**Product**
A hand-operated high-lift jack for recovery work: a tall jack that stands beside a vehicle and lifts it by the bumper or sill.

**Who needs it and why**
- Off-road drivers, farmers and rescue crews, often alone and far from a workshop.
- They also need it to clamp, spread and pull.

**Goals and targets**
- Rated load 20.7 kN, with the vehicle's other wheels on the ground.
- Get under a lifting point 200 mm above the ground and raise it to at least 900 mm.
- Reach lifting points 80 mm in from the vehicle's outer face.
- Gain at least 20 mm per pump, with no more than 800 N of hand force at full load.
- Hold the load when the operator lets go. Lower it in steps.
- In an overload, whatever gives first must leave the load up.
- Mass: 16 kg at most, for one person to carry.
- Stowed length: 1,600 mm at most. The lever must stay put when the jack is laid flat.

**Must work with**
- Firm ground, or two 89 mm square timbers laid side by side.
- A foot that can be set lengthways or crossways to the vehicle.
- 10 mm chain, and shackles with 25 mm pins.

**Environment**
- Outdoors: rain, mud and frost. The owner cleans and oils it, and repairs it with ordinary spanners.

**Business**
- 3,000 a year.
- Making cost: 130 euros at most.
- The maker is a medium-sized lifting-gear firm. It has general machining, press work, welding, wire forming and painting. Forges, foundries, extruders, moulders, heat treaters, platers and steel stockists supply it.

## Design

**What the load asks for**

The brief wants 20.7 kN. The load may sit far out on the lifting nose, so I take the outermost grip, 140 mm from the upright's middle. That gives a moment of 20.7 × 0.14 = 2.9 kNm. While lifting, the part that pushes against the upright also carries the hand force and the friction of its guides. I estimate 25 kN there.

**Stepping up a bar**

A screw with 6 mm pitch gains 1.5 mm for a quarter turn of a lever, far from 20 mm. A hydraulic ram needs 700 mm of stroke, seals that live in mud, and a second pressure side before it can pull. Two runners that step up a bar of holes need no seals, and they can clamp and pull as well as lift. Each runner holds by a sprung pin. One pin carries the load while the other moves.

The bar is 1,219 mm long. A 914 mm bar would lift only to about 740 mm. A 1,524 mm bar would make the jack about 1,720 mm tall.

**The bar**

A solid 51 × 22 mm bar would make each pin withdraw 22 mm at every step. Channels 7 mm deep leave an 8 mm web, so the pins move little, and the bar is more than 3 kg lighter. Its 50 holes are 16 mm high at 22.2 mm pitch, which leaves 6.2 mm between them. A pin shears that strip at two sections: 25,000 / (2 × 6.2 × 8) = 252 MPa. S355 steel yields in shear at about 205 MPa. Bending and compression through a hole add up to about 460 MPa. Hardened and tempered 42CrMo4, with a yield of at least 650 MPa, takes both.

A special rolled section would need its own rolls for only 18 t a year. I mill the channels and holes into bright drawn flat and leave its outside as drawn.

**Pump stroke against hand force**

The handle turns on the large runner. Its short arm is 22.2 mm long and pushes through a link, the pitman, on the small runner. With the handle's end 858 mm up from the pivot, the ratio would be about 38:1. At 20.7 kN that would be 540 N without friction and, I estimate, 810 N with it, just over the limit. So the end is 958 mm up: with the hand 50 mm from it, the pull is 810 × 858 / 908 = 765 N. The end then stands beside the top clamp, so the upright handle leans only 0.2 degrees towards the bar. A 20 mm pitch would ease the 810 N to about 730 N without a longer handle, but would leave only 4 mm between the holes. A pin would shear that strip at 390 MPa, past the steel's shear yield of about 375.

A cycle uses 26.4 mm of the linkage's 32 mm: one pitch, and 4.2 mm by which the lower pin first clears its seat.

The handle is a 33.3 × 2.1 mm tube. At 800 N, 794 mm beyond its socket, it sees 635 Nm / 1,515 mm³ = 419 MPa, too much for S355. Hardened 42CrMo4 tube yields at 750 MPa.

**Getting low**

The upper pin's lowest seat is 214 mm above the ground. A nose level with it would miss the 200 mm target, so the nose hangs 49 mm lower. Its flat is 165 mm up and its end lip about 176 mm. The small runner moves inside a recess in the large one, which keeps the two pins only 40 mm apart with the handle up.

**Pins and reversing**

Each climbing pin is 14.8 mm across, with a straight underside that the load can't push out. A bevel on top lets it ride over the web as its runner rises.

To lower, a red latch releases a sprung cam bar. Its two ramps wedge each pin out once it is unloaded, and friction holds the loaded one. A ramp must do this within half a pitch, 11.1 mm, so it rises at 44 degrees. It draws the pin up to 10.3 mm, and the web needs 8.

**Overload**

The pitman hangs on an M8 class 6.8 bolt in double shear. Its plain shank fills both shear planes, so no thread sets its strength: 2 × 50 mm² × about 370 MPa = 37 kN, or roughly 31 kN on the nose. When it breaks in lifting, the upper pin should catch the load within one pitch. In lowering, the cam bar can then hold both pins out and let the load fall, so a way to free the upper pin has to be worked out.

**Foot and top clamp**

The base is an A356-T6 casting, because iron would weigh about 2.6 times as much. Its legs are at least 188 mm apart below the deck's fillets and straddle the 178 mm pair of timbers. The bar stands in an iron swivel, locked by a pin in quarter-turn steps.

The top clamp is a sleeve round the bar, bolted through any hole. A load in the middle of its jaw, 97 mm out, makes a 2 kNm moment. The sleeve takes that on the bar's edges, where a plate on one bolt would turn. Cast openings take the chain and the shackles.

**Making 3,000 a year within the cost aim**

Forging dies for eight iron shapes would weigh heavily on 3,000 sets. Sand patterns are cheaper, and cores form the bar's passage and the forks. So the runners, cam bar, latch, socket, pitman, clamp and swivel are ductile iron with 483 MPa yield. This asks for a flat parting, 1.5 degrees of draft, rounded edges and about 1 mm of play. Only working holes, seats and running faces are machined. The small runner is short and would tilt, so its two guide lands are broached.

The climbing pins are turned, milled, hardened, ground and plated. The springs are coiled and the handle clip is bent from wire. Bolts, lock nuts, washers, spring pins, the dowel in the pitman, the wing nut and the wire lock pin are bought.

**Order of assembly**

1. Put the swivel and then the bar in the base, and pin them.
2. Put the small runner into the large one, then fit the reversing spring and cam bar.
3. Build the lever: clip, handle and its bolt, pitman and its dowel in the socket. Bolt it between the ears.
4. Fit the shear bolt and the latch, and slide the gear down the bar.
5. Add the pin springs and climbing pins, and drive in the cross pins.
6. Bolt on the top clamp.

**Check against the brief**

- **20.7 kN:** missed for a load more than 88 mm out. Nearer in it is to be tested, and only for a load kept from swaying. At full height a bar free to sway buckles at π² × 205,000 × 14,000 / (4 × 990²) = 7 kN. The vehicle's other wheels must be chocked to hold the load: then even a bar hinged at both ends takes 4 × 7 = 28 kN. The test must be made at full height. The large runner's worst stress is estimated at 450 MPa at 20.7 kN. The base is sized for a load 88 mm out. Farther out it may yield, and beyond the foot's end, 104 mm out, the jack tips unless the vehicle steadies it. The foot must reach past 140 mm and bear the full load there, in both settings, and still fit the timbers: its outline, ribs and thickness have to be worked out. The timbers must run towards the vehicle, because laid along it they end 89 mm out and the jack tips.
- **Under 200 mm:** met, 176 mm over the lip.
- **Up to 900 mm:** met, 1,031 mm with the pin seated. For the last five holes the clip must be turned aside or the clamp taken off.
- **80 mm reach:** missed under full load, met in size only. The nose stands out 123 mm, with ridges beyond that point, but the point lies 126 mm from the bar's middle, past the foot's end. The vehicle must steady the jack there, and the base may yield at full load. The top clamp's jaw also stands out, 1,270 mm up, so the clamp must come off beside a taller flat-sided vehicle.
- **20 mm per pump:** 22.2 mm, to be tested. The upright handle stops against the top clamp. At the top holes its socket and clip meet the clamp up to 3 degrees sooner, which costs 0.8 mm. With 2.5 mm of play and tilt, that can leave the lower pin only about 4.2 - 2.5 - 0.8 = 0.9 mm to clear its seat.
- **800 N:** to be tested, with an estimated 765 N when the hand is 50 mm from the handle's end. The friction is a guess, so the pull must be measured at full load.
- **Holding and stepped lowering:** to be tested. The ramps must stay oiled, and without a load the gear drops to the bottom. A warning painted on the handle, just above its socket, tells the user to hold the empty gear by its upright handle before swinging the latch down, and to keep hands from under it. Let go in mid-stroke, the handle can be thrown up by the load, so the warning must also say to grip it firmly and keep one's head out of its path.
- **Overload:** missed for now, and to be tested. The iron and the aluminium base yield locally before the shear bolt breaks, and that bolt works near its yield at 20.7 kN, so it is a wearing part. Runners, clamp and base must outlast the bolt: at 31 kN the large runner sees 450 × 31 / 20.7 = 674 MPa, and its iron breaks at about 690, so it must be thicker where it is stressed most. Where that is, and how much iron it takes, has to be worked out. With that load 140 mm out, the bar sees 460 × 31 / 20.7 = 689 MPa, past its 650, so it needs a harder temper or a thicker section. At full height it could also buckle first, at 28 kN if both ends turn freely: how firmly they are held must be calculated, and if that is too little, the bar must be thicker, as a harder temper doesn't stop buckling. The test must include the strongest bolts of the class and the jolt as the upper pin catches the load.
- **16 kg:** missed, about 18 kg. The iron swivel and the strong runner, base and clamp cost the difference. A foot 290 mm square, instead of 209 × 127 mm, adds 1.5 kg in its 10 mm deck alone, and its ribs and a thicker runner and clamp jaw add more, as would a thicker bar: will you accept 20 kg or more?
- **1,600 mm stowed:** met, 1,414 mm.
- **Lever stays put:** to be tested. The clip should hold at least 9.5 Nm, and the level handle exerts 7.8 Nm.
- **Timbers:** met in size only, 5 mm a side below the deck's fillets, until the foot reaches farther along them.
- **Foot both ways:** missed under load, met in size only, once its pin is pulled. Turned a quarter, the foot reaches just 64 mm towards the load, so the jack tips unless the vehicle steadies it.
- **Chain and shackles:** met, with 13.5 mm slots and 27.5 mm holes, less about 0.8 mm at the narrow end of their draft. A load on the tip of the clamp's jaw yields it locally, so the jaw must be thickened there, by an amount not yet known.
- **Clamping, spreading and pulling:** to be tested.
- **Rain, mud and frost:** to be tested.
- **Repair with spanners:** missed in part. The bolts need no more, but the spring pins in the climbing pins need a hammer and punch. Bolts with lock nuts must replace them, and room for their heads and nuts, clear of the posts, the cam bar and the lowered latch, has to be worked out. A spring pin in the handle would need the punch too, so an M5 bolt holds it. It screws into the socket's wall next to the bar, where a nut would meet the top clamp.
- **130 euros:** not costed. Sand castings, stock flat and bought fasteners serve it.

The model that follows doesn't have the longer foot, the thicker large runner and clamp jaw, the stronger bar, the way to free the upper pin if the shear bolt breaks in lowering, the bolts in the climbing pins or the painted warning yet. We can't release the jack until these are worked out and made, all the tests above are passed, the cost is worked out and you have accepted the mass.

design.py (build123d, millimetres) builds the pieces and their assembly, and ends with product, the parts list, where each made piece names the folder of its shop programs. Its other words: bodies: what moves as one, the first standing still; joins: how the copies of a body hold; joints: a tree, each at 0 in the pose drawn; after: joints that move first; holds_by: the pair that keeps a setting, or hand, or load; flexible: thin and springy; stops: copies that meet at the end of a range; loops: pins that close a linkage; followers: pushed along until they touch; springs: their two ends; order: each copy with the way it comes from, and how far; show: about six seconds of the product at work; comes_out: pulls right out; bends: pressed aside as the other moves; carries: the load of its use; yearly: how many are made in a year; spec: the ratings, loads, sizes and flows of such a product. Part 1 of 2:

FILE: design.py
"""High-lift rescue jack: two runners with sprung pins climb a perforated bar."""
from math import atan2, copysign, cos, degrees, hypot, radians, sin, tan

from build123d import *


DRAFT = 1.5

# Bar
BAR_L, BAR_W, BAR_T, BAR_R = 1219, 51, 22, 2
WEB, CHANNEL_W, CHANNEL_R = 8, 37, 4
PITCH, SLOTS, SLOT_D, SLOT_H, SLOT_R, FIRST_SLOT = 22.2, 50, 19, 16, 5.5, 60
END_HOLE, END_HOLES = 12.5, (36, BAR_L - 25)
BAR_Z = 44  # lower end

# Base and swivel
BASE_L, BASE_D, LEG_H, LEG_T, LEG_FILLET, DECK_Z = 209, 127, 25, 8.5, 7, 35  # the legs straddle two 4x4 timbers, 89 each
BOSS_D, BOSS_TOP, BORE_D, BORE_FLOOR = 92, 93, 65, 37
RIB_T, RIB_TOP, RIB_ANGLE, RIB_FILLET = 15, 81, 31, 12
END_X, END_T, END_L = 86, 13, 114
SADDLE_R, SADDLE_Z = 100, 70  # lets the base pin into a second pair of holes
STRAP_W, STRAP_H, STRAP_Z = 60, 14, 47  # strap slots
CHAIN_X, CHAIN_L, CHAIN_W = 34, 26, 13.5  # two slots open to the rear edge; a link of 3/8 inch chain slides in edgewise
LEG_TEETH, LEG_TOOTH_H = 8, 4
SWIVEL_D, SWIVEL_H, SWIVEL_CHAMFER = BORE_D - 0.4, BOSS_TOP - BORE_FLOOR, 1
POCKET_W, POCKET_T, POCKET_CORNER, POCKET_STOCK = BAR_W + 0.6, BAR_T + 0.6, 0.8, 1.5
FLANGE_SEAT, FLOOR_W, WEB_SEAT = 11, 26, 16  # a broached seat bears on three sides of each flange of the bar; the web stands on a milled seat between them
DRAIN_D = END_HOLE  # lets rain out of the bore
BASE_PIN_Z = BAR_Z + END_HOLES[0]
BASE_PIN_D, BASE_PIN_L, BASE_PIN_HEAD, BASE_PIN_Y = 12, 98, (16, 7), -45
WIRE_D, LOCK_REACH, LOCK_TILT = 2.5, 48, 19

# Climbing pins; y is measured from the bar's middle plane
PIN_BORE, PIN_D, PIN_L, PIN_TIP_Y, PIN_CHAMFER = 15, 14.8, 76, WEB / 2, 0.8
BEVEL_L, BEVEL_LAND, CROWN_R = 10.5, 2, 14  # the bevel is crowned, so that only its ridge meets the top of a hole
CROSS_D, CROSS_L, CROSS_X, CROSS_Y = 5, 50, -19, -28.5
PIN_LIFT = PIN_TIP_Y + WEB / 2 + 2.3  # clear of the web, with the runner's play and the casting's error
PIN_SPRING = dict(wire=1.1, outer=18, active_coils=11, free_length=45)
OVERTRAVEL = 4.2  # with the handle up, the lower pin clears its seat by this much; play and tilt take up to 2.5, and the top clamp 0.8
UPPER_Z = BAR_Z + FIRST_SLOT + 5 * PITCH - (SLOT_H - PIN_D) / 2
PIN_GAP = 2 * PITCH - OVERTRAVEL
LOWER_Z = UPPER_Z - PIN_GAP

# Both runners, each about its climbing pin; outlines are (x, z, corner radius)
WALL_Y, WAY_X, WAY_Y = 19, 26.8, 12
TONGUE_W, TONGUE_Y = 28, 6  # carries the pin close to the bar's web
SEAT_Y, SEAT_X, SEAT_TOP = CROSS_Y + CROSS_D / 2, 10, 12
BRIDGE_IN, BRIDGE_OUT = -63, -71
BRIDGE_X, BRIDGE_Z, FENCE_Z, POST_X = -21.5, -16, -2.9, (-11, 23.5)
UPPER_BRIDGE, LOWER_BRIDGE = (37, 17), (35, 15)  # right end and top

# Large runner
RUNNER_X, RUNNER_TOP, RUNNER_BOTTOM = (-46, 38), 96, -17
BODY = [(RUNNER_X[0], RUNNER_BOTTOM, 4), (RUNNER_X[1], RUNNER_BOTTOM, 4), (RUNNER_X[1], 88, 6), (33, RUNNER_TOP, 5), (RUNNER_X[0], RUNNER_TOP, 20)]
PIVOT, PIVOT_HOLE, EAR_IN, EAR_OUT = (43, 60), 12.2, 15, 23
PIVOT_BOSS_D, PIVOT_BOSS_Y = 27, 25.5  # the rear ear is as thick as the bolt's plain shank is long
EAR = [(27.5, -1, 4), (38.5, -1, 4), (38.5, 32, 6), (66, 35, 20), (66, 76, 24), (27.5, 93, 4)]
FORK_ROOM = [(WAY_X - 1.3, 32, 4), (90, 14, 5), (90, 102, 5), (49, 102, 5), (36, 79, 5), (WAY_X - 1.3, 79, 4)]
LEG_X, LEG_Y, LEG_Z, NOSE_FILLET = (-45.5, -23.5), 37, (-116, 0), 9
RECESS_X, RECESS_Y, RECESS_Z, RELIEF_TOP = -36.5, 20, -98, 84  # room for the small runner
BACK_WINDOW = (-16, 14, 2, 76, 10)
NOSE_TOP, NOSE_T, NOSE_Y, WEB_Y, NOSE_ROOT = -49, 9.5, 22, 5, -40
NOSE = [(NOSE_ROOT, NOSE_TOP, 4), (-151, NOSE_TOP, 14), (-163, -38, 4), (-169, -44, 4), (-160, NOSE_TOP - NOSE_T, 12), (NOSE_ROOT, NOSE_TOP - NOSE_T, 4)]
NOSE_WEB = [(NOSE_ROOT, -54, 3), (-164, -54, 3), (-153, -79, 40), (-133, -91, 60), (NOSE_ROOT, -116, 3)]
NOSE_EYE = [((-129, -71.5), 6.5), ((-110, -73.5), 10)]
NOSE_FLARE = (-88, -62)
RIDGE_PITCH, RIDGE_R, RIDGE_H, NOSE_RIDGES, RIDGE_X = 6.5, 2.2, 1.2, 10, -140
BOX_W, BOX_Y, BOX_LIP, GUIDE_Z = 26, -39.5, 62, 48
SPRING_ROOM_W, SPRING_ROOM_Y, SPRING_TOP = 16.6, -35.5, 90
LATCH_AT, LATCH_BOSS_D, LATCH_RIB_Y = (-29.5, 34), 18.4, -25.5
LATCH_Y, LATCH_T, LATCH_HOLE = -41, 7, 13
SHOULDER_Y, SPIGOT_Y, SPIGOT_D, SPIGOT_STOCK = LATCH_Y + 0.3, LATCH_Y - LATCH_T - 0.9, LATCH_HOLE - 0.3, 1.5
LATCH_TAP, LATCH_DRILL = 21, 26

# Small runner
SHEAR_AT, SHEAR_HOLE, CLEVIS_X, CLEVIS_Y, LUG_X = (53.5, 7), 8.2, 40, 12, RECESS_X + 2.5
GUIDE_W, GUIDE_T, LAND_T, LAND_STOCK = BAR_W + 0.8, 11.6, 11, 1.5  # two broached lands keep this short runner from tilting
SMALL_TOP, LUG_Z, HORN_Z = 21, -20, -39
LAND_TOP, LAND_RELIEF = 12, 0.6  # the left land ends here and the wall is set back above it, so that the bar doesn't bear on the wall's free edge
THUMB_Y, THUMB_TOP = 7.5, 45  # a thumb carries the right land upward, so that the pitman's pull can't cock the runner
THUMB = [(WAY_X - 5, 0, 4), (CLEVIS_X + 3, 0, 4), (CLEVIS_X + 3, SMALL_TOP, 4), (35, THUMB_TOP, 4), (WAY_X - 5, THUMB_TOP, 4)]
SHEAR_BOSS_D, SHEAR_BOSS_Y = 19, 23  # the rear ear is thick enough to hold the end of the bolt's plain shank
SMALL = [(LUG_X, SMALL_TOP, 4), (LUG_X, LUG_Z, 4), (-22, LUG_Z, 4), (-18, -24, 4), (15, -24, 12), (23, HORN_Z, 4), (38, HORN_Z, 6), (45, -20, 14), (69, -6, 14), (69, SMALL_TOP, 14)]

# Cam bar, about the upper pin, with the latch up
CAM_Y, RAIL_Y, RAIL_X, TAIL_Z = -WALL_Y - 0.4, SEAT_Y + 0.5, (SEAT_X + 1, POST_X[1] - 1), -94
FRAME_X, FRAME_Y, WINDOW_W, SILL_Z, FLANGE_Z = (-19.5, 26.5), LATCH_Y + 0.5, BOX_W + 1.6, (39, 44.5), (81.5, 88)
TOOTH_AT, TOOTH_R, TOOTH_ANGLE, NOTCH_ANGLE = (6, 79), 2.6, 35, 49  # half angles; the notch's flank stands 3 degrees past centre
RAMP_H, RAMP_ANGLE = PIN_LIFT + 0.5, 44  # half a pitch of ramp draws a pin clear of the web, also at the end of the runner's play
RAMP_FOOT = 1 - PIN_GAP
RAMPS = [(RAMP_FOOT, -12.5), (RAMP_FOOT + 2.5 * PITCH, 30)]  # foot, and end of the flat top; each pin is out as it passes its own seat
CAM_DROP, CAM_RISE = SILL_Z[0] - SEAT_TOP, GUIDE_Z - SILL_Z[1]
REVERSING_SPRING = dict(wire=1.4, outer=15, active_coils=17, free_length=110)
REVERSING_Y, PIP_D, PIP_H = -WALL_Y - 8, 10.5, 4  # a pip on the sill seats the spring

# Latch, about its screw
LATCH_HUB_R, KNOB_AT, KNOB_D, KNOB_Y = 14.5, (80.5, 25.5), 9, -70
LATCH_BACK = [(-13, 6.4), (43.5, 46), (84.5, 30)]
LATCH_BELLY = [(77, 20.5), (42, 30), (14, 3.5)]

# Handle and socket, about the pivot bolt, z along the handle
LEAN, HANDLE_X, HANDLE_D, HANDLE_WALL, HANDLE_L, HANDLE_SEAT = 0.2, 22, 25.4 * 21 / 16, 2.1, 872, 86  # tube 1 5/16 inch, 14 gauge; it leans as far as the top clamp lets it
HANDLE_CHAMFER = 0.5
BARREL_D, SOCKET_BORE, COLLAR_D, COLLAR_Z = 46, 35, 49.5, (146.5, 164)
NECK_D, NECK_Z, HEEL_Z = 40.5, (46, 75), 9
CRANK, HUB_R, CHEEK_IN, CHEEK_OUT = (18, 13), 14.5, 7, 14  # the short arm, 22 long
CHEEK = [(0, 0), (21, 10), (27, 30), (22, 36)]  # the fork's outline lies HUB_R outside these corners
CROTCH_Z, DRAIN_X = 33, (11, 36)
WINDOW, WINDOW_Z = (54, 22), 119  # the back wall is closed
HANDLE_BOLT_D, HANDLE_BOLT_L, HANDLE_BOLT_HOLE, HANDLE_BOLT_Z = 5, 45, 5.5, 100
HANDLE_BOLT_X = HANDLE_X + BARREL_D / 2 - 0.6  # a spot face for its head; its thread sits in the wall next to the bar
CLIP_D, CLIP_Z, GROOVE_H, CLIP_WRAP, CLIP_BEND_R = 3.5, 150.5, 1, 135, 7
GROOVE_R = (COLLAR_D + CLIP_D) / 2 - GROOVE_H
CLIP_R = GROOVE_R - 0.1  # the ring grips its groove, and is turned aside in it where it would meet the top clamp
CLIP_LEG = [(0, 90 - CLIP_WRAP), (18.22, 60), (3, -98), (9, -180), (7, 0)]  # straight, then bend; hooks 6 deep behind the bar's flange

# Pitman, about the shear bolt, z towards its pin
PITMAN_X, PITMAN_Y, PITMAN_SLOPE, PITMAN_PANEL = (-9.5, 18.5), (11, 6), (45, 77), (18, 64)
PITMAN_PIN_D, PITMAN_PIN_L = 12, 28
PIVOT_Z, SHEAR_Z, LATCH_Z = UPPER_Z + PIVOT[1], LOWER_Z + SHEAR_AT[1], UPPER_Z + LATCH_AT[1]
CRANK_X = PIVOT[0] + CRANK[0] * cos(radians(LEAN)) - CRANK[1] * sin(radians(LEAN))
CRANK_Z = PIVOT_Z + CRANK[0] * sin(radians(LEAN)) + CRANK[1] * cos(radians(LEAN))
PITMAN_L = hypot(CRANK_X - SHEAR_AT[0], CRANK_Z - SHEAR_Z)
PITMAN_LEAN = degrees(atan2(CRANK_X - SHEAR_AT[0], CRANK_Z - SHEAR_Z))

# Top clamp, about its bolt
CLAMP_Z = BAR_Z + END_HOLES[1]
CLAMP_TONGUE = WEB / 2 + 0.75  # two tongues carry the bolt close to the bar's web
COACH_HEAD, COACH_NECK, NECK_HOLE = (30, 6.5), (12.2, 8), 13  # DIN 603 M12; it lies in both walls of the sleeve, and its square neck can't turn in the rear one
CLAMP_WEB, CLAMP_RIM, RIM_W = -22.5, -27, 7.5
CLAMP_X, CLAMP_BOTTOM, CLAMP_TOP, WAVE_X, WAVE = 34.5, -39, 174.5, 45.5, 27.2
JAW_X, JAW_Z, JAW_RIDGES = -133, 32, 11
WAVES = [(WAVE_X if k % 2 else CLAMP_X, CLAMP_BOTTOM + k * WAVE, 8) for k in range(1, 8)]
JAW = [(JAW_X, JAW_Z, 4), (-61, JAW_Z, 2), (-55, JAW_Z - 5, 1.7), (-49, 50, 6.5), (-CLAMP_X, 50, 7)]
SPIKE = [(-CLAMP_X, CLAMP_TOP, 3), (-CLAMP_X, 155.5, 7), (-50, 155.5, 7), (-53.2, CLAMP_TOP + 1.5, 1.9), (-57.5, CLAMP_TOP + 1.5, 1.9)]
SKIRT = [(-CLAMP_X, CLAMP_BOTTOM, 4), (-22, CLAMP_BOTTOM, 6), (0, -26, 4), (22, CLAMP_BOTTOM, 6), (CLAMP_X, CLAMP_BOTTOM, 5)]
CLAMP = [*SKIRT, *WAVES, (33.5, CLAMP_TOP, 5), *SPIKE, (-57.5, 100, 22), (JAW_X, 66, 20), *JAW]
PANEL_X, PANEL_TOP = CLAMP_X - RIM_W, CLAMP_TOP - RIM_W
PANEL = [(-PANEL_X, -32, 2.5), (0, -17, 9), (PANEL_X + 1, -33, 3), *[(x - RIM_W - 0.5, z, r) for x, z, r in WAVES], (PANEL_X + 1, PANEL_TOP, 3),
         (-PANEL_X, PANEL_TOP, 3), (-PANEL_X, 148, 14), (-50, 148, 3), (-50, 95, 28), (JAW_X + RIM_W, 61, 12), (JAW_X + RIM_W, JAW_Z + RIM_W, 3),
         (-60.5, JAW_Z + RIM_W, 3), (-54.5, 57.5, 13), (-PANEL_X, 57.5, 14)]
SHACKLE_D, SHACKLE_AT = 27.5, [(0, 147.5), (-87, 54.5)]
KEYHOLE_D, KEYHOLE_Z, KEY_SLOTS = 41, 41, [(17, 73), (13.5, 100)]  # width and top of the throat, and of the slot that locks a link of 3/8 inch chain
CLAMP_BACK, SLEEVE_Y, SLEEVE_TOP, JAW_ROOT = 11, 20, 28, -WAY_X - 0.5  # a sleeve round the bar, with a rib up each side of the keyhole
SLEEVE = [SKIRT[0], SKIRT[-1], *WAVES[:2], (39, SLEEVE_TOP, 8), (37, 56, 4), (-JAW_ROOT, 56, 4), (-JAW_ROOT, SLEEVE_TOP, 5), (0, 17, 20),
          (JAW_ROOT, SLEEVE_TOP, 5), (JAW_ROOT, 66, 6), (-45, 66, 6), (-45, 50, 2.5), JAW[-1]]
JAW_BACK = [(-CLAMP_X, 10, 2.5), (JAW_ROOT, 10, 2.5), (JAW_ROOT, 100, 3), (-35, 100, 3), (-38, 72, 20), (-62, 62, 10), (-68, JAW_Z + 8, 4), (JAW_X, JAW_Z + 8, 3), *JAW]
WING_TURN = 15

# Washers: outside, bore, thickness
CLAMP_WASHER, LATCH_WASHER, PIVOT_WASHER, SHEAR_WASHER = (28, 13, 2.5), (24, 8.4, 2), (24, 13, 2.5), (16, 8.4, 1.6)


def outline(corners):
    """A polygon of (x, y, radius) corners, rounded."""
    with BuildSketch() as shape:
        with BuildLine():
            FilletPolyline(*[c[:2] for c in corners], radius=[c[2] for c in corners], close=True)
        make_face()
    return shape.face()


def block(x0, x1, y0, y1, radius):
    return outline([(x0, y0, radius), (x1, y0, radius), (x1, y1, radius), (x0, y1, radius)])


def disc(at, radius):
    return Face(Wire.make_circle(radius, Plane((*at, 0))))


def link(a, b):
    """Two (centre, radius) circles and their tangents."""
    (p, r), (q, s) = a, b
    way = Vector(*q) - Vector(*p)
    turn = 90 - degrees(atan2(r - s, (way.length**2 - (r - s) ** 2) ** 0.5))
    n, m = (way.normalized().rotate(Axis.Z, t) for t in (-turn, turn))
    p, q, way = Vector(*p), Vector(*q), way.normalized()
    with BuildSketch() as shape:
        with BuildLine():
            Line(p + n * r, q + n * s)
            ThreePointArc(q + n * s, q + way * s, q + m * s)
            Line(q + m * s, p + m * r)
            ThreePointArc(p + m * r, p - way * r, p + n * r)
        make_face()
    return shape.face()


def boss(face, plane, height, edge=0.0, foot=0.0):
    """A drafted extrusion with a rounded top edge, and a fillet at its foot."""
    with BuildPart() as part:
        extrude(face, height, dir=(0, 0, 1))
        draft(part.faces().sort_by(Axis.Z)[1:-1], Plane.XY, DRAFT)
        if edge:
            fillet(part.faces().sort_by(Axis.Z)[-1].edges(), edge)
        if foot:
            Box(500, 500, 1, align=(Align.CENTER, Align.CENTER, Align.MAX))
            fillet(part.faces().sort_by(SortBy.AREA)[-2].inner_wires()[0].edges(), foot)
            split(bisect_by=Plane.XY)
    return plane * part.part


def pad(face, y0, y1, edge=0.0):
    """A boss on an (x, z) outline, drawn from y0 to y1."""
    front = boss(face, Plane.XZ.offset(-y0), abs(y1 - y0), edge)
    return front if y1 < y0 else front.mirror(Plane.XZ.offset(-y0))


def twin(face, y, edge=0.0):
    """A pad to both sides of the parting plane."""
    return pad(face, 0, -y, edge) + pad(face, 0, y, edge)


def drill_y(at, d):
    with Locations((at[0], 0, at[1])):
        Cylinder(d / 2, 200, rotation=(90, 0, 0), mode=Mode.SUBTRACT)


def ridges(x, count, z, y0, y1):
    """A row of teeth for grip."""
    tooth = pad(disc((x, z), RIDGE_R), y0, y1)
    return [Pos(k * RIDGE_PITCH, 0) * tooth for k in range(count)]


def vee(at, angle, rise):
    """The corners of a V of that half angle, in which the nose of the cam bar's tooth would sit."""
    apex = at[1] - TOOTH_R / sin(radians(angle))
    half = (at[1] + rise - apex) * tan(radians(angle))
    return [(at[0] - half, at[1] + rise), (at[0], apex), (at[0] + half, at[1] + rise)]


def make_bar():
    with BuildPart() as bar:
        with BuildSketch():
            RectangleRounded(BAR_W, BAR_T, BAR_R)
            with GridLocations(0, WEB + BAR_T, 1, 2):
                RectangleRounded(CHANNEL_W, BAR_T, CHANNEL_R, mode=Mode.SUBTRACT)  # milled, not rolled
        extrude(amount=BAR_L)
        with BuildSketch(mode=Mode.PRIVATE) as slot:
            Circle(SLOT_D / 2)
            Rectangle(2 * SLOT_D, SLOT_H, mode=Mode.INTERSECT)
            fillet(slot.vertices().filter_by(lambda v: abs(v.Y) > 1), SLOT_R)
        with BuildSketch(Plane.XZ):
            with Locations(*[(0, FIRST_SLOT + k * PITCH) for k in range(SLOTS)]):
                add(slot.sketch)
            with Locations(*[(0, z) for z in END_HOLES]):
                Circle(END_HOLE / 2)
        extrude(amount=BAR_T, both=True, mode=Mode.SUBTRACT)
    return bar.part

def base_casting():
    parting, deck, inside = Plane.XY.offset(LEG_H), Plane.XY.offset(DECK_Z), BASE_L / 2 - LEG_T
    plan = block(-BASE_L / 2, BASE_L / 2, -BASE_D / 2, BASE_D / 2, 3.5)
    with BuildPart() as end:
        add(boss(block(END_X - END_T / 2, END_X + END_T / 2, -END_L / 2, END_L / 2, 5.5), deck, RIB_TOP - DECK_Z, foot=3))
        with Locations((END_X, 0, SADDLE_Z + SADDLE_R)):
            Cylinder(SADDLE_R, 2 * END_T, rotation=(0, 90, 0), mode=Mode.SUBTRACT)
        fillet(end.edges().filter_by(lambda e: e.center().Z > RIB_TOP - 0.1 and abs(e.center().X - END_X) < 1 and e.geom_type == GeomType.LINE and abs(e.center().Y) < END_L / 2 - 3), 15)
        fillet(end.edges().filter_by(lambda e: e.center().Z > SADDLE_Z - 1 and (abs(e.center().X - END_X) > 1 or abs(e.center().Y) > END_L / 2 - 3)), 3)
        with BuildSketch(Plane.YZ):
            with Locations((0, STRAP_Z)):
                SlotOverall(STRAP_W, STRAP_H)
        extrude(amount=BASE_L, mode=Mode.SUBTRACT)
    with BuildSketch() as ribs:
        Circle(BOSS_D / 2 - 0.5)
        for angle in (RIB_ANGLE, -RIB_ANGLE):
            SlotOverall(2 * END_X / cos(radians(RIB_ANGLE)), RIB_T, rotation=angle)
        fillet(ribs.vertices().filter_by(lambda v: abs(v.Y) > 1 and Vector(v).length < BOSS_D / 2), RIB_FILLET)
    with BuildSketch() as chain:
        with Locations((CHAIN_X, BASE_D / 2)):
            SlotOverall(2 * CHAIN_L, CHAIN_W, rotation=90)
    with BuildPart() as base:
        add(boss(plan, parting, LEG_H).mirror(parting))
        with BuildSketch(Plane.XZ):
            add(outline([(-inside - 0.5, -5, 1), (inside + 0.5, -5, 1), (inside - 2, LEG_H, LEG_FILLET), (2 - inside, LEG_H, LEG_FILLET)]))
        extrude(amount=BASE_D, both=True, mode=Mode.SUBTRACT)
        with BuildSketch(Plane.YZ):
            with GridLocations(BASE_D / LEG_TEETH, 0, LEG_TEETH - 1, 1):
                RegularPolygon(LEG_TOOTH_H, 4)
        extrude(amount=BASE_L, both=True, mode=Mode.SUBTRACT)
        add(boss(plan, parting, DECK_Z - LEG_H, 2.5))
        add([boss(disc((0, 0), BOSS_D / 2), deck, BOSS_TOP - DECK_Z, 2, 4), boss(ribs.face(), deck, RIB_TOP - 1.5 - DECK_Z, 2.5, 2.5), end.part, end.part.mirror(Plane.YZ)])
        slot = boss(chain.face(), deck, DECK_Z - LEG_H).mirror(deck)
        add([slot, slot.mirror(Plane.YZ)], mode=Mode.SUBTRACT)
    return base.part


def make_base():
    with BuildPart() as base:
        add(base_casting())
        with Locations((0, 0, BOSS_TOP)):
            Hole(BORE_D / 2, BOSS_TOP - BORE_FLOOR)
            Hole(DRAIN_D / 2)
        with Locations((0, 0, BASE_PIN_Z)):
            for turn in ((90, 0, 0), (0, 90, 0)):
                Cylinder(END_HOLE / 2, BOSS_D + 2, rotation=turn, mode=Mode.SUBTRACT)
    return base.part


def swivel_core():
    """The pocket as cast, and below it the two openings through which the seats are broached."""
    wide, thick = POCKET_W - 2 * POCKET_STOCK, POCKET_T - 2 * POCKET_STOCK
    with BuildPart() as core:
        with BuildSketch(Plane.XY.offset(BAR_Z - BORE_FLOOR + POCKET_STOCK)):
            RectangleRounded(wide, thick, 2.5)
        extrude(amount=SWIVEL_H + 15)
        with BuildSketch(Plane.XY.offset(-15)):
            with GridLocations((wide + FLOOR_W) / 2, 0, 2, 1):
                RectangleRounded((wide - FLOOR_W) / 2, thick, 2.5)
        extrude(amount=SWIVEL_H)
    return core.part

def make_swivel():
    with BuildPart() as swivel:
        Cylinder(SWIVEL_D / 2, SWIVEL_H, align=(Align.CENTER, Align.CENTER, Align.MIN))
        chamfer(swivel.edges().filter_by(GeomType.CIRCLE), SWIVEL_CHAMFER)
        add(swivel_core(), mode=Mode.SUBTRACT)
        with BuildSketch() as seats:
            with GridLocations(POCKET_W - FLANGE_SEAT, 0, 2, 1):
                Rectangle(FLANGE_SEAT, POCKET_T)
            chamfer(seats.vertices(), POCKET_CORNER)
        extrude(amount=SWIVEL_H, mode=Mode.SUBTRACT)
        with BuildSketch(Plane.XY.offset(BAR_Z - BORE_FLOOR)):
            SlotCenterToCenter(FLOOR_W + 4, WEB_SEAT)
        extrude(amount=SWIVEL_H, mode=Mode.SUBTRACT)
        drill_y((0, BASE_PIN_Z - BORE_FLOOR), END_HOLE)
    return swivel.part


def bar_way(z0, z1, tips=(-TONGUE_Y,)):
    """The cored passage for the bar; tongues are left standing in the bar's channels, out to these tips."""
    tongues = [pad(block(-TONGUE_W / 2, TONGUE_W / 2, BRIDGE_Z, -BRIDGE_Z, 4), copysign(WAY_Y, y), y, 2) for y in tips]
    return twin(block(-WAY_X, WAY_X, z0, z1, 4), WAY_Y, 2.5) - tongues


def pin_bridge(right, top):
    """The seat of the cross pin, two posts that keep it level, and the plate that guides the climbing pin."""
    plate = [(BRIDGE_X, BRIDGE_Z, 4), (right, BRIDGE_Z, 4), (right, FENCE_Z, 4), (19, FENCE_Z, 3), (15, top, 12), (BRIDGE_X, top, 14)]
    seat = [(BRIDGE_X + 1, BRIDGE_Z + 1, 3), (SEAT_X, BRIDGE_Z + 1, 3), (SEAT_X, SEAT_TOP, 7), (BRIDGE_X + 1, SEAT_TOP, 12)]
    with BuildPart() as bridge:
        add(pad(outline(plate), 4 - WALL_Y, BRIDGE_OUT, 2.5))
        split(bisect_by=Plane.XZ.offset(-BRIDGE_IN))
        add([pad(block(x0, x1, BRIDGE_Z, FENCE_Z, 4), 4 - WALL_Y, BRIDGE_IN) for x0, x1 in ((BRIDGE_X, POST_X[0]), (POST_X[1], right))])
        add(pad(outline(seat), -WALL_Y, SEAT_Y, 1.5))
    return bridge.part


def large_runner_rooms():
    """What the core leaves free: the bar's passage, the small runner's recess, a relief, and the rooms of the fork and the thumb."""
    return [bar_way(LEG_Z[0] - 20, RUNNER_TOP + 20), twin(block(RECESS_X, 0, RECESS_Z, RUNNER_BOTTOM, 3), RECESS_Y, 2),
            twin(block(RECESS_X, -WAY_X + 8, RECESS_Z + 5, RELIEF_TOP, 4), WAY_Y - 2, 3), twin(outline(FORK_ROOM), EAR_IN, 3),
            twin(block(WAY_X - 8, 60, RUNNER_BOTTOM - 15, THUMB_TOP - PIN_GAP + 3, 4), THUMB_Y + 2, 2)]


def large_runner_casting():
    with BuildPart() as flare:
        with BuildSketch(Plane.XY.offset(NOSE_TOP - NOSE_T)):
            Polygon((NOSE_FLARE[0], 0), (NOSE_FLARE[0], 3 - NOSE_Y), (NOSE_FLARE[1], 1 - LEG_Y), (NOSE_ROOT, 1 - LEG_Y), (NOSE_ROOT, 0), align=None)
        extrude(amount=NOSE_T, dir=(0, 0, 1))
        add(pad(block(NOSE_FLARE[0] - 9, -30, NOSE_TOP - NOSE_T, NOSE_TOP, 3), 0, -LEG_Y), mode=Mode.INTERSECT)
    with BuildPart() as runner:
        add([pad(block(*LEG_X, *LEG_Z, 4), 0, -LEG_Y, 3), pad(outline(NOSE), 0, -NOSE_Y, 2.5), pad(outline(NOSE_WEB), 0, -WEB_Y, 1.5)])
        web = runner.faces().filter_by(Plane.XZ).filter_by_position(Axis.Y, -WEB_Y - 0.1, -WEB_Y + 0.1)[0]
        fillet(web.edges().filter_by(lambda e: e.length > 50 and e.center().Z > NOSE_TOP - 41), 3)
        add(pad(link(*NOSE_EYE), -WEB_Y, 0), mode=Mode.SUBTRACT)
        add([flare.part, pad(outline(BODY), 0, -WALL_Y, 3), pad(outline(EAR), 0, -EAR_OUT, 2.5)])
        fillet(runner.edges().filter_by(lambda e: e.length > 15 and hypot(e.center().X - LEG_X[0], e.center().Z - NOSE_TOP) < 1.5), NOSE_FILLET)
        add(ridges(RIDGE_X, NOSE_RIDGES, NOSE_TOP + RIDGE_H - RIDGE_R, 0, 3 - NOSE_Y))
        mirror(about=Plane.XZ)
        add([*large_runner_rooms(), pad(block(*BACK_WINDOW), WALL_Y, WAY_Y - 1)], mode=Mode.SUBTRACT)
        with BuildPart():
            add(pad(block(-BOX_W / 2, BOX_W / 2, GUIDE_Z, RUNNER_TOP - 0.6, 2.5), 3 - WALL_Y, BOX_Y, 1.5))
            with Locations((0, 0, SPRING_TOP)):
                Box(SPRING_ROOM_W, -SPRING_ROOM_Y, 50, align=(Align.CENTER, Align.MAX, Align.MAX), mode=Mode.SUBTRACT)
            with Locations((0, SPRING_ROOM_Y, BOX_LIP)):
                Box(BOX_W, 10, 30, align=(Align.CENTER, Align.MAX, Align.MAX), mode=Mode.SUBTRACT)
        add(pad(block(LEG_X[1] - 7, BRIDGE_X + 6, BRIDGE_Z + 0.5, FENCE_Z - 0.5, 3), -WALL_Y, 2 - LEG_Y, 1.5))
        add([pin_bridge(*UPPER_BRIDGE), pad(block(LATCH_AT[0] - 7.5, BRIDGE_X + 0.5, BRIDGE_Z + 2, LATCH_AT[1], 3), -WALL_Y, LATCH_RIB_Y, 2),
             pad(disc(LATCH_AT, LATCH_BOSS_D / 2), -WALL_Y, SPIGOT_Y - SPIGOT_STOCK), pad(disc(PIVOT, PIVOT_BOSS_D / 2), WALL_Y, PIVOT_BOSS_Y, 1)])
    return runner.part


def make_large_runner():
    with BuildPart() as runner:
        add(large_runner_casting())
        extrude(Plane.XZ.offset(-SHOULDER_Y) * disc(LATCH_AT, LATCH_BOSS_D / 2), 15, mode=Mode.SUBTRACT)
        extrude(Plane.XZ.offset(-SHOULDER_Y) * disc(LATCH_AT, SPIGOT_D / 2), SHOULDER_Y - SPIGOT_Y)
        with Locations(Plane.XZ.offset(-SPIGOT_Y) * Pos(LATCH_AT)):
            Hole(8 / 2, LATCH_TAP)  # M8
            Hole(6.8 / 2, LATCH_DRILL)
        extrude(Plane.XZ * disc((0, 0), PIN_BORE / 2), -BRIDGE_OUT, mode=Mode.SUBTRACT)
        drill_y(PIVOT, PIVOT_HOLE)
    return runner.part


def small_runner_rooms():
    """What the core leaves free: the bar's passage, the relief above the left land, and the room of the pitman."""
    return [bar_way(-58, THUMB_TOP + 19), twin(block(-WAY_X - LAND_RELIEF, -TONGUE_W / 2 - 2, LAND_TOP, 40, 4), WAY_Y, 3),
            twin(block(CLEVIS_X, 88, -58, 40, 4), CLEVIS_Y, 3)]


def small_runner_casting():
    with BuildPart() as runner:
        add([twin(outline(SMALL), WALL_Y, 2.5), twin(outline(THUMB), THUMB_Y, 1.5), pad(disc(SHEAR_AT, SHEAR_BOSS_D / 2), WALL_Y, SHEAR_BOSS_Y, 1)])
        add(small_runner_rooms(), mode=Mode.SUBTRACT)
        for side, bottom, top in ((-1, LUG_Z, LAND_TOP), (1, HORN_Z, THUMB_TOP)):
            with Locations((side * (GUIDE_W / 2 - LAND_STOCK + 2), 0, top - 1)):
                Box(4, LAND_T, top - bottom - 2, align=(Align.CENTER, Align.CENTER, Align.MAX))
        add(pin_bridge(*LOWER_BRIDGE))
    return runner.part


def make_small_runner():
    with BuildPart() as runner:
        add(small_runner_casting())
        Box(GUIDE_W, GUIDE_T, 120, mode=Mode.SUBTRACT)
        extrude(Plane.XZ * disc((0, 0), PIN_BORE / 2), -BRIDGE_OUT, mode=Mode.SUBTRACT)
        drill_y(SHEAR_AT, SHEAR_HOLE)
    return runner.part


def make_climbing_pin():
    """Along z from its tip; the bevel faces +y."""
    with BuildPart() as pin:
        Cylinder(PIN_D / 2, PIN_L, align=(Align.CENTER, Align.CENTER, Align.MIN))
        chamfer(pin.edges().sort_by(Axis.Z)[-1], PIN_CHAMFER)
        with BuildSketch(Plane((0, BEVEL_LAND - PIN_D / 2, 0), x_dir=(1, 0, 0), z_dir=(0, PIN_D - BEVEL_LAND, BEVEL_L))):
            Rectangle(PIN_D + 2, CROWN_R + 4)
            with Locations((0, -CROWN_R)):
                Circle(CROWN_R, mode=Mode.SUBTRACT)
        extrude(amount=2 * PIN_D, both=True, mode=Mode.SUBTRACT)
        with Locations((0, 0, PIN_TIP_Y - CROSS_Y)):
            Cylinder(CROSS_D / 2, 2 * PIN_D, rotation=(0, 90, 0), mode=Mode.SUBTRACT)
    return pin.part


def make_cam_bar():
    (left, right), half, top = FRAME_X, WINDOW_W / 2, FLANGE_Z[1]
    ramps = [p for foot, end in RAMPS for p in ((RAIL_Y, foot), (RAIL_Y - RAMP_H, foot + RAMP_H / tan(radians(RAMP_ANGLE))), (RAIL_Y - RAMP_H, end), (RAIL_Y, end + 5))]
    frame = [(left, SILL_Z[0], 2), (right, SILL_Z[0], 2), (right, top, 2), (half, top, 2), (half, SILL_Z[1], 1), (-half, SILL_Z[1], 1), (-half, top, 2), (left, top, 2)]
    tooth = [(*p, r) for p, r in zip(vee(TOOTH_AT, TOOTH_ANGLE, FLANGE_Z[0] - TOOTH_AT[1]), (1, TOOTH_R, 1))]
    flange = [(left + 0.6, FLANGE_Z[0], 2), *tooth, (right - 0.6, FLANGE_Z[0], 2), (right - 0.6, top - 0.6, 2), (left + 0.6, top - 0.6, 2)]
    with BuildPart() as cam:
        add(pad(block(*RAIL_X, TAIL_Z, SILL_Z[1] - 2, 2), CAM_Y, FRAME_Y))
        with BuildSketch(Plane.YZ):
            Polygon((RAIL_Y, TAIL_Z), *ramps, (RAIL_Y, SILL_Z[1]), (LATCH_Y, SILL_Z[1]), (LATCH_Y, TAIL_Z), align=None)
        extrude(amount=right, both=True, mode=Mode.SUBTRACT)
        add([pad(outline(frame), CAM_Y, FRAME_Y), pad(outline(flange), FRAME_Y, LATCH_Y - LATCH_T, 1.5)])
        add(boss(disc((0, REVERSING_Y), PIP_D / 2), Plane.XY.offset(SILL_Z[1] - 1), PIP_H + 1, 2))
    return cam.part


def latch_casting():
    with BuildSketch() as shape:
        with BuildLine():
            ThreePointArc(*LATCH_BACK)
            RadiusArc(LATCH_BACK[2], LATCH_BELLY[0], 6.1)
            ThreePointArc(*LATCH_BELLY)
            ThreePointArc(LATCH_BELLY[2], (0, -LATCH_HUB_R), LATCH_BACK[0])
        make_face()
        Polygon(*vee((TOOTH_AT[0] - LATCH_AT[0], TOOTH_AT[1] - LATCH_AT[1]), NOTCH_ANGLE, 7), align=None, mode=Mode.SUBTRACT)
        fillet(shape.vertices(), 1.5)
    with BuildPart() as latch:
        add(pad(shape.face(), 0, -LATCH_T, 1))
        add(pad(disc(KNOB_AT, KNOB_D / 2), -LATCH_T, KNOB_Y - LATCH_Y, 3))
    return latch.part


def make_latch():
    with BuildPart() as latch:
        add(latch_casting())
        drill_y((0, 0), LATCH_HOLE)
    return latch.part


def socket_core():
    """The bore for the handle and the slot of the fork, with a drain between them."""
    slot = [(-30, -30, 5), (62, -30, 5), (62, CROTCH_Z, 5), (DRAIN_X[1], CROTCH_Z, 4), (DRAIN_X[1], HANDLE_SEAT + 6, 4),
            (DRAIN_X[0], HANDLE_SEAT + 6, 4), (DRAIN_X[0], CROTCH_Z, 4), (-30, CROTCH_Z, 5)]
    with BuildPart() as core:
        with Locations((HANDLE_X, 0, HANDLE_SEAT)):
            Cylinder(SOCKET_BORE / 2, COLLAR_Z[1] - HANDLE_SEAT + 25, align=(Align.CENTER, Align.CENTER, Align.MIN))
        add(twin(outline(slot), CHEEK_IN, 2))
    return core.part


def socket_casting():
    neck_x = HANDLE_X + (BARREL_D - NECK_D) / 2
    with BuildSketch() as window:
        with Locations((HANDLE_X, WINDOW_Z)):
            SlotOverall(*WINDOW, rotation=90)
    with BuildSketch() as cheek:
        Polygon(*CHEEK, align=None)
        offset(amount=HUB_R)
    with BuildPart() as socket:
        with Locations((neck_x, 0, HEEL_Z)):
            Cylinder(NECK_D / 2, NECK_Z[0] - HEEL_Z, align=(Align.CENTER, Align.CENTER, Align.MIN))
        fillet(socket.edges().sort_by(Axis.Z)[0], NECK_D / 2 - 2)
        loft([Pos(neck_x, 0, NECK_Z[0]) * disc((0, 0), NECK_D / 2), Pos(HANDLE_X, 0, NECK_Z[1]) * disc((0, 0), BARREL_D / 2)])
        with BuildSketch(Plane.XZ.shift_origin((HANDLE_X, 0, 0))) as barrel:
            Polygon((0, NECK_Z[1]), (BARREL_D / 2, NECK_Z[1]), (BARREL_D / 2, COLLAR_Z[0]), (COLLAR_D / 2, COLLAR_Z[0]), (COLLAR_D / 2, COLLAR_Z[1]), (0, COLLAR_Z[1]), align=None)
            fillet(barrel.vertices().group_by(Axis.X)[-1], 1.2)
            with Locations((GROOVE_R + 0.2, CLIP_Z)):
                Circle(CLIP_D / 2 + 0.2, mode=Mode.SUBTRACT)
        revolve(axis=Axis((HANDLE_X, 0, 0), (0, 0, 1)))
        with BuildSketch(Plane.YZ):
            Polygon((CHEEK_OUT, 0), (30, 0), (30, NECK_Z[1] + 20), (CHEEK_OUT, NECK_Z[0] - 2), align=None)
            Polygon((0, COLLAR_Z[1] - 0.2), (30, COLLAR_Z[1] - 1), (30, COLLAR_Z[1] + 1), (0, COLLAR_Z[1] + 1), align=None)
            mirror(about=Plane.YZ)
        extrude(amount=60, both=True, mode=Mode.SUBTRACT)
        add(twin(cheek.face(), CHEEK_OUT, 2))
        add([socket_core(), pad(window.face(), -BARREL_D / 2, -CHEEK_IN)], mode=Mode.SUBTRACT)
    return socket.part


def make_socket():
    with BuildPart() as socket:
        add(socket_casting())
        drill_y((0, 0), PIVOT_HOLE)
        drill_y(CRANK, PIVOT_HOLE)
        with Locations((HANDLE_X, 0, HANDLE_BOLT_Z)):
            Cylinder(HANDLE_BOLT_D / 2, COLLAR_D, rotation=(0, 90, 0), mode=Mode.SUBTRACT)  # M5
            Cylinder(HANDLE_BOLT_HOLE / 2, COLLAR_D, rotation=(0, 90, 0), align=(Align.CENTER, Align.CENTER, Align.MIN), mode=Mode.SUBTRACT)
        with Locations((HANDLE_BOLT_X, 0, HANDLE_BOLT_Z)):
            Cylinder(6, 5, rotation=(0, 90, 0), align=(Align.CENTER, Align.CENTER, Align.MIN), mode=Mode.SUBTRACT)
    return socket.part

def pitman_casting():
    (left, right), (thick, thin), top = PITMAN_X, PITMAN_Y, PITMAN_L + 13
    with BuildPart() as pitman:
        add(pad(outline([(left, left, 10), (13, left, 10), (right, 14, 20), (right, top, 15), (left, top, 10)]), 0, -thick))
        with BuildSketch(Plane.YZ):
            Polygon((-thick, PITMAN_SLOPE[0]), (-thin, PITMAN_SLOPE[1]), (-thin, top + 1), (-thick, top + 1), align=None)
        extrude(amount=30, both=True, mode=Mode.SUBTRACT)
        fillet(pitman.edges().filter_by(lambda e: e.length > 20 and abs(e.center().X - (left + right) / 2) < 1 and 40 < e.center().Z < 90), 40)
        fillet(pitman.faces().sort_by(Axis.Y)[0].edges().sort_by(Axis.X)[0], 2)
        add(pad(block(left + 6, right - 6, *PITMAN_PANEL, 7), -thick, -thin - 1, 2), mode=Mode.SUBTRACT)
        mirror(about=Plane.XZ)
    return pitman.part


def make_pitman():
    with BuildPart() as pitman:
        add(pitman_casting())
        drill_y((0, 0), SHEAR_HOLE)
        drill_y((0, PITMAN_L), PIVOT_HOLE)
    return pitman.part


def make_handle():
    with BuildPart() as handle:
        with BuildSketch():
            Circle(HANDLE_D / 2)
            Circle(HANDLE_D / 2 - HANDLE_WALL, mode=Mode.SUBTRACT)
        extrude(amount=HANDLE_L)
        chamfer(handle.edges().group_by(Axis.Z)[-1], HANDLE_CHAMFER)
        with Locations((0, 0, HANDLE_BOLT_Z - HANDLE_SEAT)):
            Cylinder(HANDLE_BOLT_HOLE / 2, 2 * HANDLE_D, rotation=(0, 90, 0), mode=Mode.SUBTRACT)
    return handle.part


def clip_path():
    """From the middle of the wrap to the end of the rear leg."""
    with BuildLine() as path:
        last = CenterArc((0, 0), CLIP_R, 0, CLIP_WRAP)
        for straight, angle in CLIP_LEG:
            if straight:
                last = Line(last @ 1, last @ 1 + (last % 1) * straight)
            if angle:
                last = JernArc(last @ 1, last % 1, CLIP_BEND_R, angle)
    return path.wire(), last


def make_handle_clip():
    with BuildPart() as clip:
        with BuildSketch(Plane.XZ):
            with Locations((CLIP_R, 0)):
                Circle(CLIP_D / 2)
        sweep(path=clip_path()[0])
        mirror(about=Plane.XZ)
    return clip.part

def clamp_casting():
    parting, teeth = -WAY_Y, (JAW_X + 4.5, JAW_RIDGES, JAW_Z - RIDGE_H + RIDGE_R)
    with BuildSketch() as openings:
        with Locations(*SHACKLE_AT):
            Circle(SHACKLE_D / 2)
        with Locations((0, KEYHOLE_Z)):
            Circle(KEYHOLE_D / 2)
        for width, top in KEY_SLOTS:
            with Locations((0, (KEYHOLE_Z + top) / 2)):
                SlotOverall(top - KEYHOLE_Z, width, rotation=90)
    with BuildPart() as clamp:
        add(pad(outline(CLAMP), parting, CLAMP_RIM, 1.2))
        add([pad(outline(PANEL), CLAMP_RIM, CLAMP_WEB, 2), *[pad(face, CLAMP_RIM, parting) for face in openings.faces()]], mode=Mode.SUBTRACT)
        add([pad(outline(JAW_BACK), parting, CLAMP_BACK, 1.5), pad(outline(SLEEVE), parting, SLEEVE_Y, 1.5)])
        add(bar_way(CLAMP_BOTTOM - 10, SLEEVE_TOP + 10, (-CLAMP_TONGUE, CLAMP_TONGUE)), mode=Mode.SUBTRACT)
        add(ridges(*teeth, parting, CLAMP_RIM + 1.5) + ridges(*teeth, parting, CLAMP_BACK - 2))
    return clamp.part


def make_top_clamp():
    with BuildPart() as clamp:
        add(clamp_casting())
        drill_y((0, 0), NECK_HOLE)
        with BuildSketch(Plane.XZ):
            RectangleRounded(NECK_HOLE, NECK_HOLE, 1)
        extrude(amount=-SLEEVE_Y, mode=Mode.SUBTRACT)
    return clamp.part


def make_tube(outer, inner, length):
    """Coil springs, spring pins and washers."""
    with BuildPart() as tube:
        with BuildSketch():
            Circle(outer / 2)
            Circle(inner / 2, mode=Mode.SUBTRACT)
        extrude(amount=length)
    return tube.part


def make_pin_spring():
    return make_tube(PIN_SPRING["outer"], PIN_SPRING["outer"] - 2 * PIN_SPRING["wire"], CROSS_Y - CROSS_D / 2 - BRIDGE_IN)


def make_reversing_spring():
    return make_tube(REVERSING_SPRING["outer"], REVERSING_SPRING["outer"] - 2 * REVERSING_SPRING["wire"], SPRING_TOP - SILL_Z[1])


def hexagon(flats, height):
    with BuildPart() as head:
        with BuildSketch():
            RegularPolygon(flats / 2, 6, major_radius=False)
        extrude(amount=height)
        Cone(flats / 2 + height * tan(radians(60)), flats / 2, height, align=(Align.CENTER, Align.CENTER, Align.MIN), mode=Mode.INTERSECT)
    return head.part


def make_bolt(d, length, flats, head):
    with BuildPart() as bolt:
        Cylinder(d / 2, length, align=(Align.CENTER, Align.CENTER, Align.MAX))
        chamfer(bolt.edges().sort_by(Axis.Z)[0], 0.6)
        add(hexagon(flats, head))
    return bolt.part


def make_coach_bolt(d, length):
    (across, high), (square, neck) = COACH_HEAD, COACH_NECK
    with BuildPart() as bolt:
        Cylinder(d / 2, length, align=(Align.CENTER, Align.CENTER, Align.MAX))
        chamfer(bolt.edges().sort_by(Axis.Z)[0], 0.6)
        with BuildSketch(Plane.XZ):
            with BuildLine():
                Polyline((0, high), (0, 0), (across / 2, 0))
                TangentArc((0, high), (across / 2, 0), tangent=(1, 0))
            make_face()
        revolve(axis=Axis.Z)
        with BuildSketch():
            RectangleRounded(square, square, 1.2)
        extrude(amount=-neck)
    return bolt.part


def make_lock_nut(d, flats, height, overall):
    with BuildPart() as nut:
        add(hexagon(flats, height))
        Cylinder(0.47 * flats, overall, align=(Align.CENTER, Align.CENTER, Align.MIN))
        fillet(nut.edges().sort_by(Axis.Z)[-1], 1)
        Hole(d / 2)
    return nut.part


def make_wing_nut():
    with BuildPart() as nut:
        Cone(11.5, 8.5, 11, align=(Align.CENTER, Align.CENTER, Align.MIN))
        with BuildSketch(Plane.YZ):
            add(outline([(7, 2, 0.5), (15, 4, 6), (25, 14, 5), (23, 24, 5), (13, 22, 5), (7, 10, 0.5)]))
            mirror(about=Plane.YZ)
        extrude(amount=2.2, both=True)
        Hole(6)
    return nut.part


def make_dowel():
    with BuildPart() as pin:
        Cylinder(PITMAN_PIN_D / 2, PITMAN_PIN_L, align=(Align.CENTER, Align.CENTER, Align.MIN))
        chamfer(pin.edges().filter_by(GeomType.CIRCLE), 1.2)
    return pin.part


def make_base_pin():
    """Along y from under its head."""
    with BuildPart() as pin:
        with BuildSketch():
            Polygon((0, -BASE_PIN_HEAD[1]), (BASE_PIN_HEAD[0] / 2, -BASE_PIN_HEAD[1]), (BASE_PIN_HEAD[0] / 2, 0), (BASE_PIN_D / 2, 0), (BASE_PIN_D / 2, BASE_PIN_L), (0, BASE_PIN_L), align=None)
        revolve(axis=Axis.Y)
        chamfer(pin.edges().filter_by(GeomType.CIRCLE).group_by(Axis.Y)[0] + pin.edges().filter_by(GeomType.CIRCLE).group_by(Axis.Y)[-1], 1)
        with Locations((0, -BASE_PIN_HEAD[1] / 2)):
            Hole(WIRE_D / 2 + 0.1)
    return pin.part


def make_pin_wire():
    head, tip, gap, eye = -BASE_PIN_HEAD[1] / 2, BASE_PIN_L - 4, WIRE_D / 2 + 0.05, (BASE_PIN_D + WIRE_D) / 2 + 0.1
    strand = [(0, head, 2), (0, head, 13), (23, head, gap), (LOCK_REACH, head, gap), (LOCK_REACH, tip, gap), (16, tip, gap), (4, tip, eye), (-eye, tip, eye)]
    with BuildPart() as wire:
        with BuildLine():
            FilletPolyline(*strand, *[(x, y, -z) for x, y, z in strand[::-1]], radius=3)
        with BuildSketch(Plane(strand[0])):
            Circle(WIRE_D / 2)
        sweep()
    return wire.part


def facing_front(x, y, z):
    """Puts a piece's z axis towards -y."""
    return Location((x, y, z), (90, 0, 0))


def facing_back(x, y, z):
    return Location((x, y, z), (-90, 0, 0))


if __name__ == "__main__":
    lever = Location((PIVOT[0], 0, PIVOT_Z), (0, -LEAN, 0))
    lock = Location((0, BASE_PIN_Y, BASE_PIN_Z), (0, -LOCK_TILT, 0))
    pin, spring, cross = make_climbing_pin(), make_pin_spring(), make_tube(CROSS_D, 3, CROSS_L)
    assembly = Compound(children=[
        Location() * make_base(),  # Base-1
        Pos(0, 0, BORE_FLOOR) * make_swivel(),  # Swivel-1
        Pos(0, 0, BAR_Z) * make_bar(),  # Bar-1
        lock * make_base_pin(),  # Base pin-1
        lock * make_pin_wire(),  # Base pin wire-1
        Pos(0, 0, UPPER_Z) * make_large_runner(),  # Large runner-1
        Pos(0, 0, LOWER_Z) * make_small_runner(),  # Small runner-1
        *[facing_front(0, PIN_TIP_Y, z) * pin for z in (UPPER_Z, LOWER_Z)],  # Climbing pin
        *[Location((CROSS_X, CROSS_Y, z), (0, 90, 0)) * cross for z in (UPPER_Z, LOWER_Z)],  # Cross pin
        *[facing_back(0, BRIDGE_IN, z) * spring for z in (UPPER_Z, LOWER_Z)],  # Pin spring
        Pos(0, 0, UPPER_Z) * make_cam_bar(),  # Cam bar-1
        Pos(0, REVERSING_Y, UPPER_Z + SILL_Z[1]) * make_reversing_spring(),  # Reversing spring-1
        Pos(LATCH_AT[0], LATCH_Y, LATCH_Z) * make_latch(),  # Latch-1
        facing_front(LATCH_AT[0], SPIGOT_Y, LATCH_Z) * make_tube(*LATCH_WASHER),  # Latch washer-1
        facing_front(LATCH_AT[0], SPIGOT_Y - LATCH_WASHER[2], LATCH_Z) * make_bolt(8, 20, 13, 5.3),  # Latch screw-1
        lever * make_socket(),  # Handle socket-1
        lever * Pos(HANDLE_X, 0, HANDLE_SEAT) * make_handle(),  # Handle-1
        lever * Location((HANDLE_BOLT_X, 0, HANDLE_BOLT_Z), (0, 90, 0)) * make_bolt(HANDLE_BOLT_D, HANDLE_BOLT_L, 8, 3.5),  # Handle bolt-1
        lever * Pos(HANDLE_X, 0, CLIP_Z) * make_handle_clip(),  # Handle clip-1
        facing_front(PIVOT[0], -EAR_OUT, PIVOT_Z) * make_bolt(12, 80, 18, 7.5),  # Pivot bolt-1
        facing_back(PIVOT[0], PIVOT_BOSS_Y, PIVOT_Z) * make_tube(*PIVOT_WASHER),  # Pivot washer-1
        facing_back(PIVOT[0], PIVOT_BOSS_Y + PIVOT_WASHER[2], PIVOT_Z) * make_lock_nut(12, 18, 10.8, 14.4),  # Pivot nut-1
        Location((SHEAR_AT[0], 0, SHEAR_Z), (0, PITMAN_LEAN, 0)) * make_pitman(),  # Pitman-1
        facing_front(CRANK_X, PITMAN_PIN_L / 2, CRANK_Z) * make_dowel(),  # Pitman pin-1
        facing_front(SHEAR_AT[0], -WALL_Y, SHEAR_Z) * make_bolt(8, 65, 13, 5.3),  # Shear bolt-1
        facing_back(SHEAR_AT[0], SHEAR_BOSS_Y, SHEAR_Z) * make_tube(*SHEAR_WASHER),  # Shear washer-1
        facing_back(SHEAR_AT[0], SHEAR_BOSS_Y + SHEAR_WASHER[2], SHEAR_Z) * make_lock_nut(8, 13, 6.8, 9.2),  # Shear nut-1
        Pos(0, 0, CLAMP_Z) * make_top_clamp(),  # Top clamp-1
        facing_back(0, SLEEVE_Y, CLAMP_Z) * make_coach_bolt(12, 70),  # Clamp bolt-1
        facing_front(0, CLAMP_WEB, CLAMP_Z) * make_tube(*CLAMP_WASHER),  # Clamp washer-1
        facing_front(0, CLAMP_WEB - CLAMP_WASHER[2], CLAMP_Z) * Rot(0, 0, WING_TURN) * make_wing_nut(),  # Wing nut-1
    ])

IRON = "ductile iron"  # pearlitic, ASTM A536 100-70-03, yield 483
YELLOW, RED = "#f2c02a paint", "#b5101a paint"
PLATED = {"finish": "zinc steel", "material": "steel"}
GILT = {"finish": "brass", "material": "steel"}  # zinc, yellow passivated, not brass
RATED = 20700
STROKE, LATCH_SWING, TRAVEL = 93.7, 49, 887
ALONG, ACROSS = [-sin(radians(LEAN)), 0, cos(radians(LEAN))], [cos(radians(LEAN)), 0, sin(radians(LEAN))]
SOCKET_AT = [PIVOT[0] + HANDLE_X * ACROSS[0] + CLIP_Z * ALONG[0], 0, PIVOT_Z + HANDLE_X * ACROSS[2] + CLIP_Z * ALONG[2]]


def made(folder, material, finish):
    return {"folder": folder, "material": material, "finish": finish}


def thread(male, d, pitch, z0, z1):
    return [{"male": male, "d": d, "pitch": pitch, "from": [0, 0, z0], "to": [0, 0, z1]}]


product = {
    "name": "High-lift rescue jack",
    "yearly": 3000,
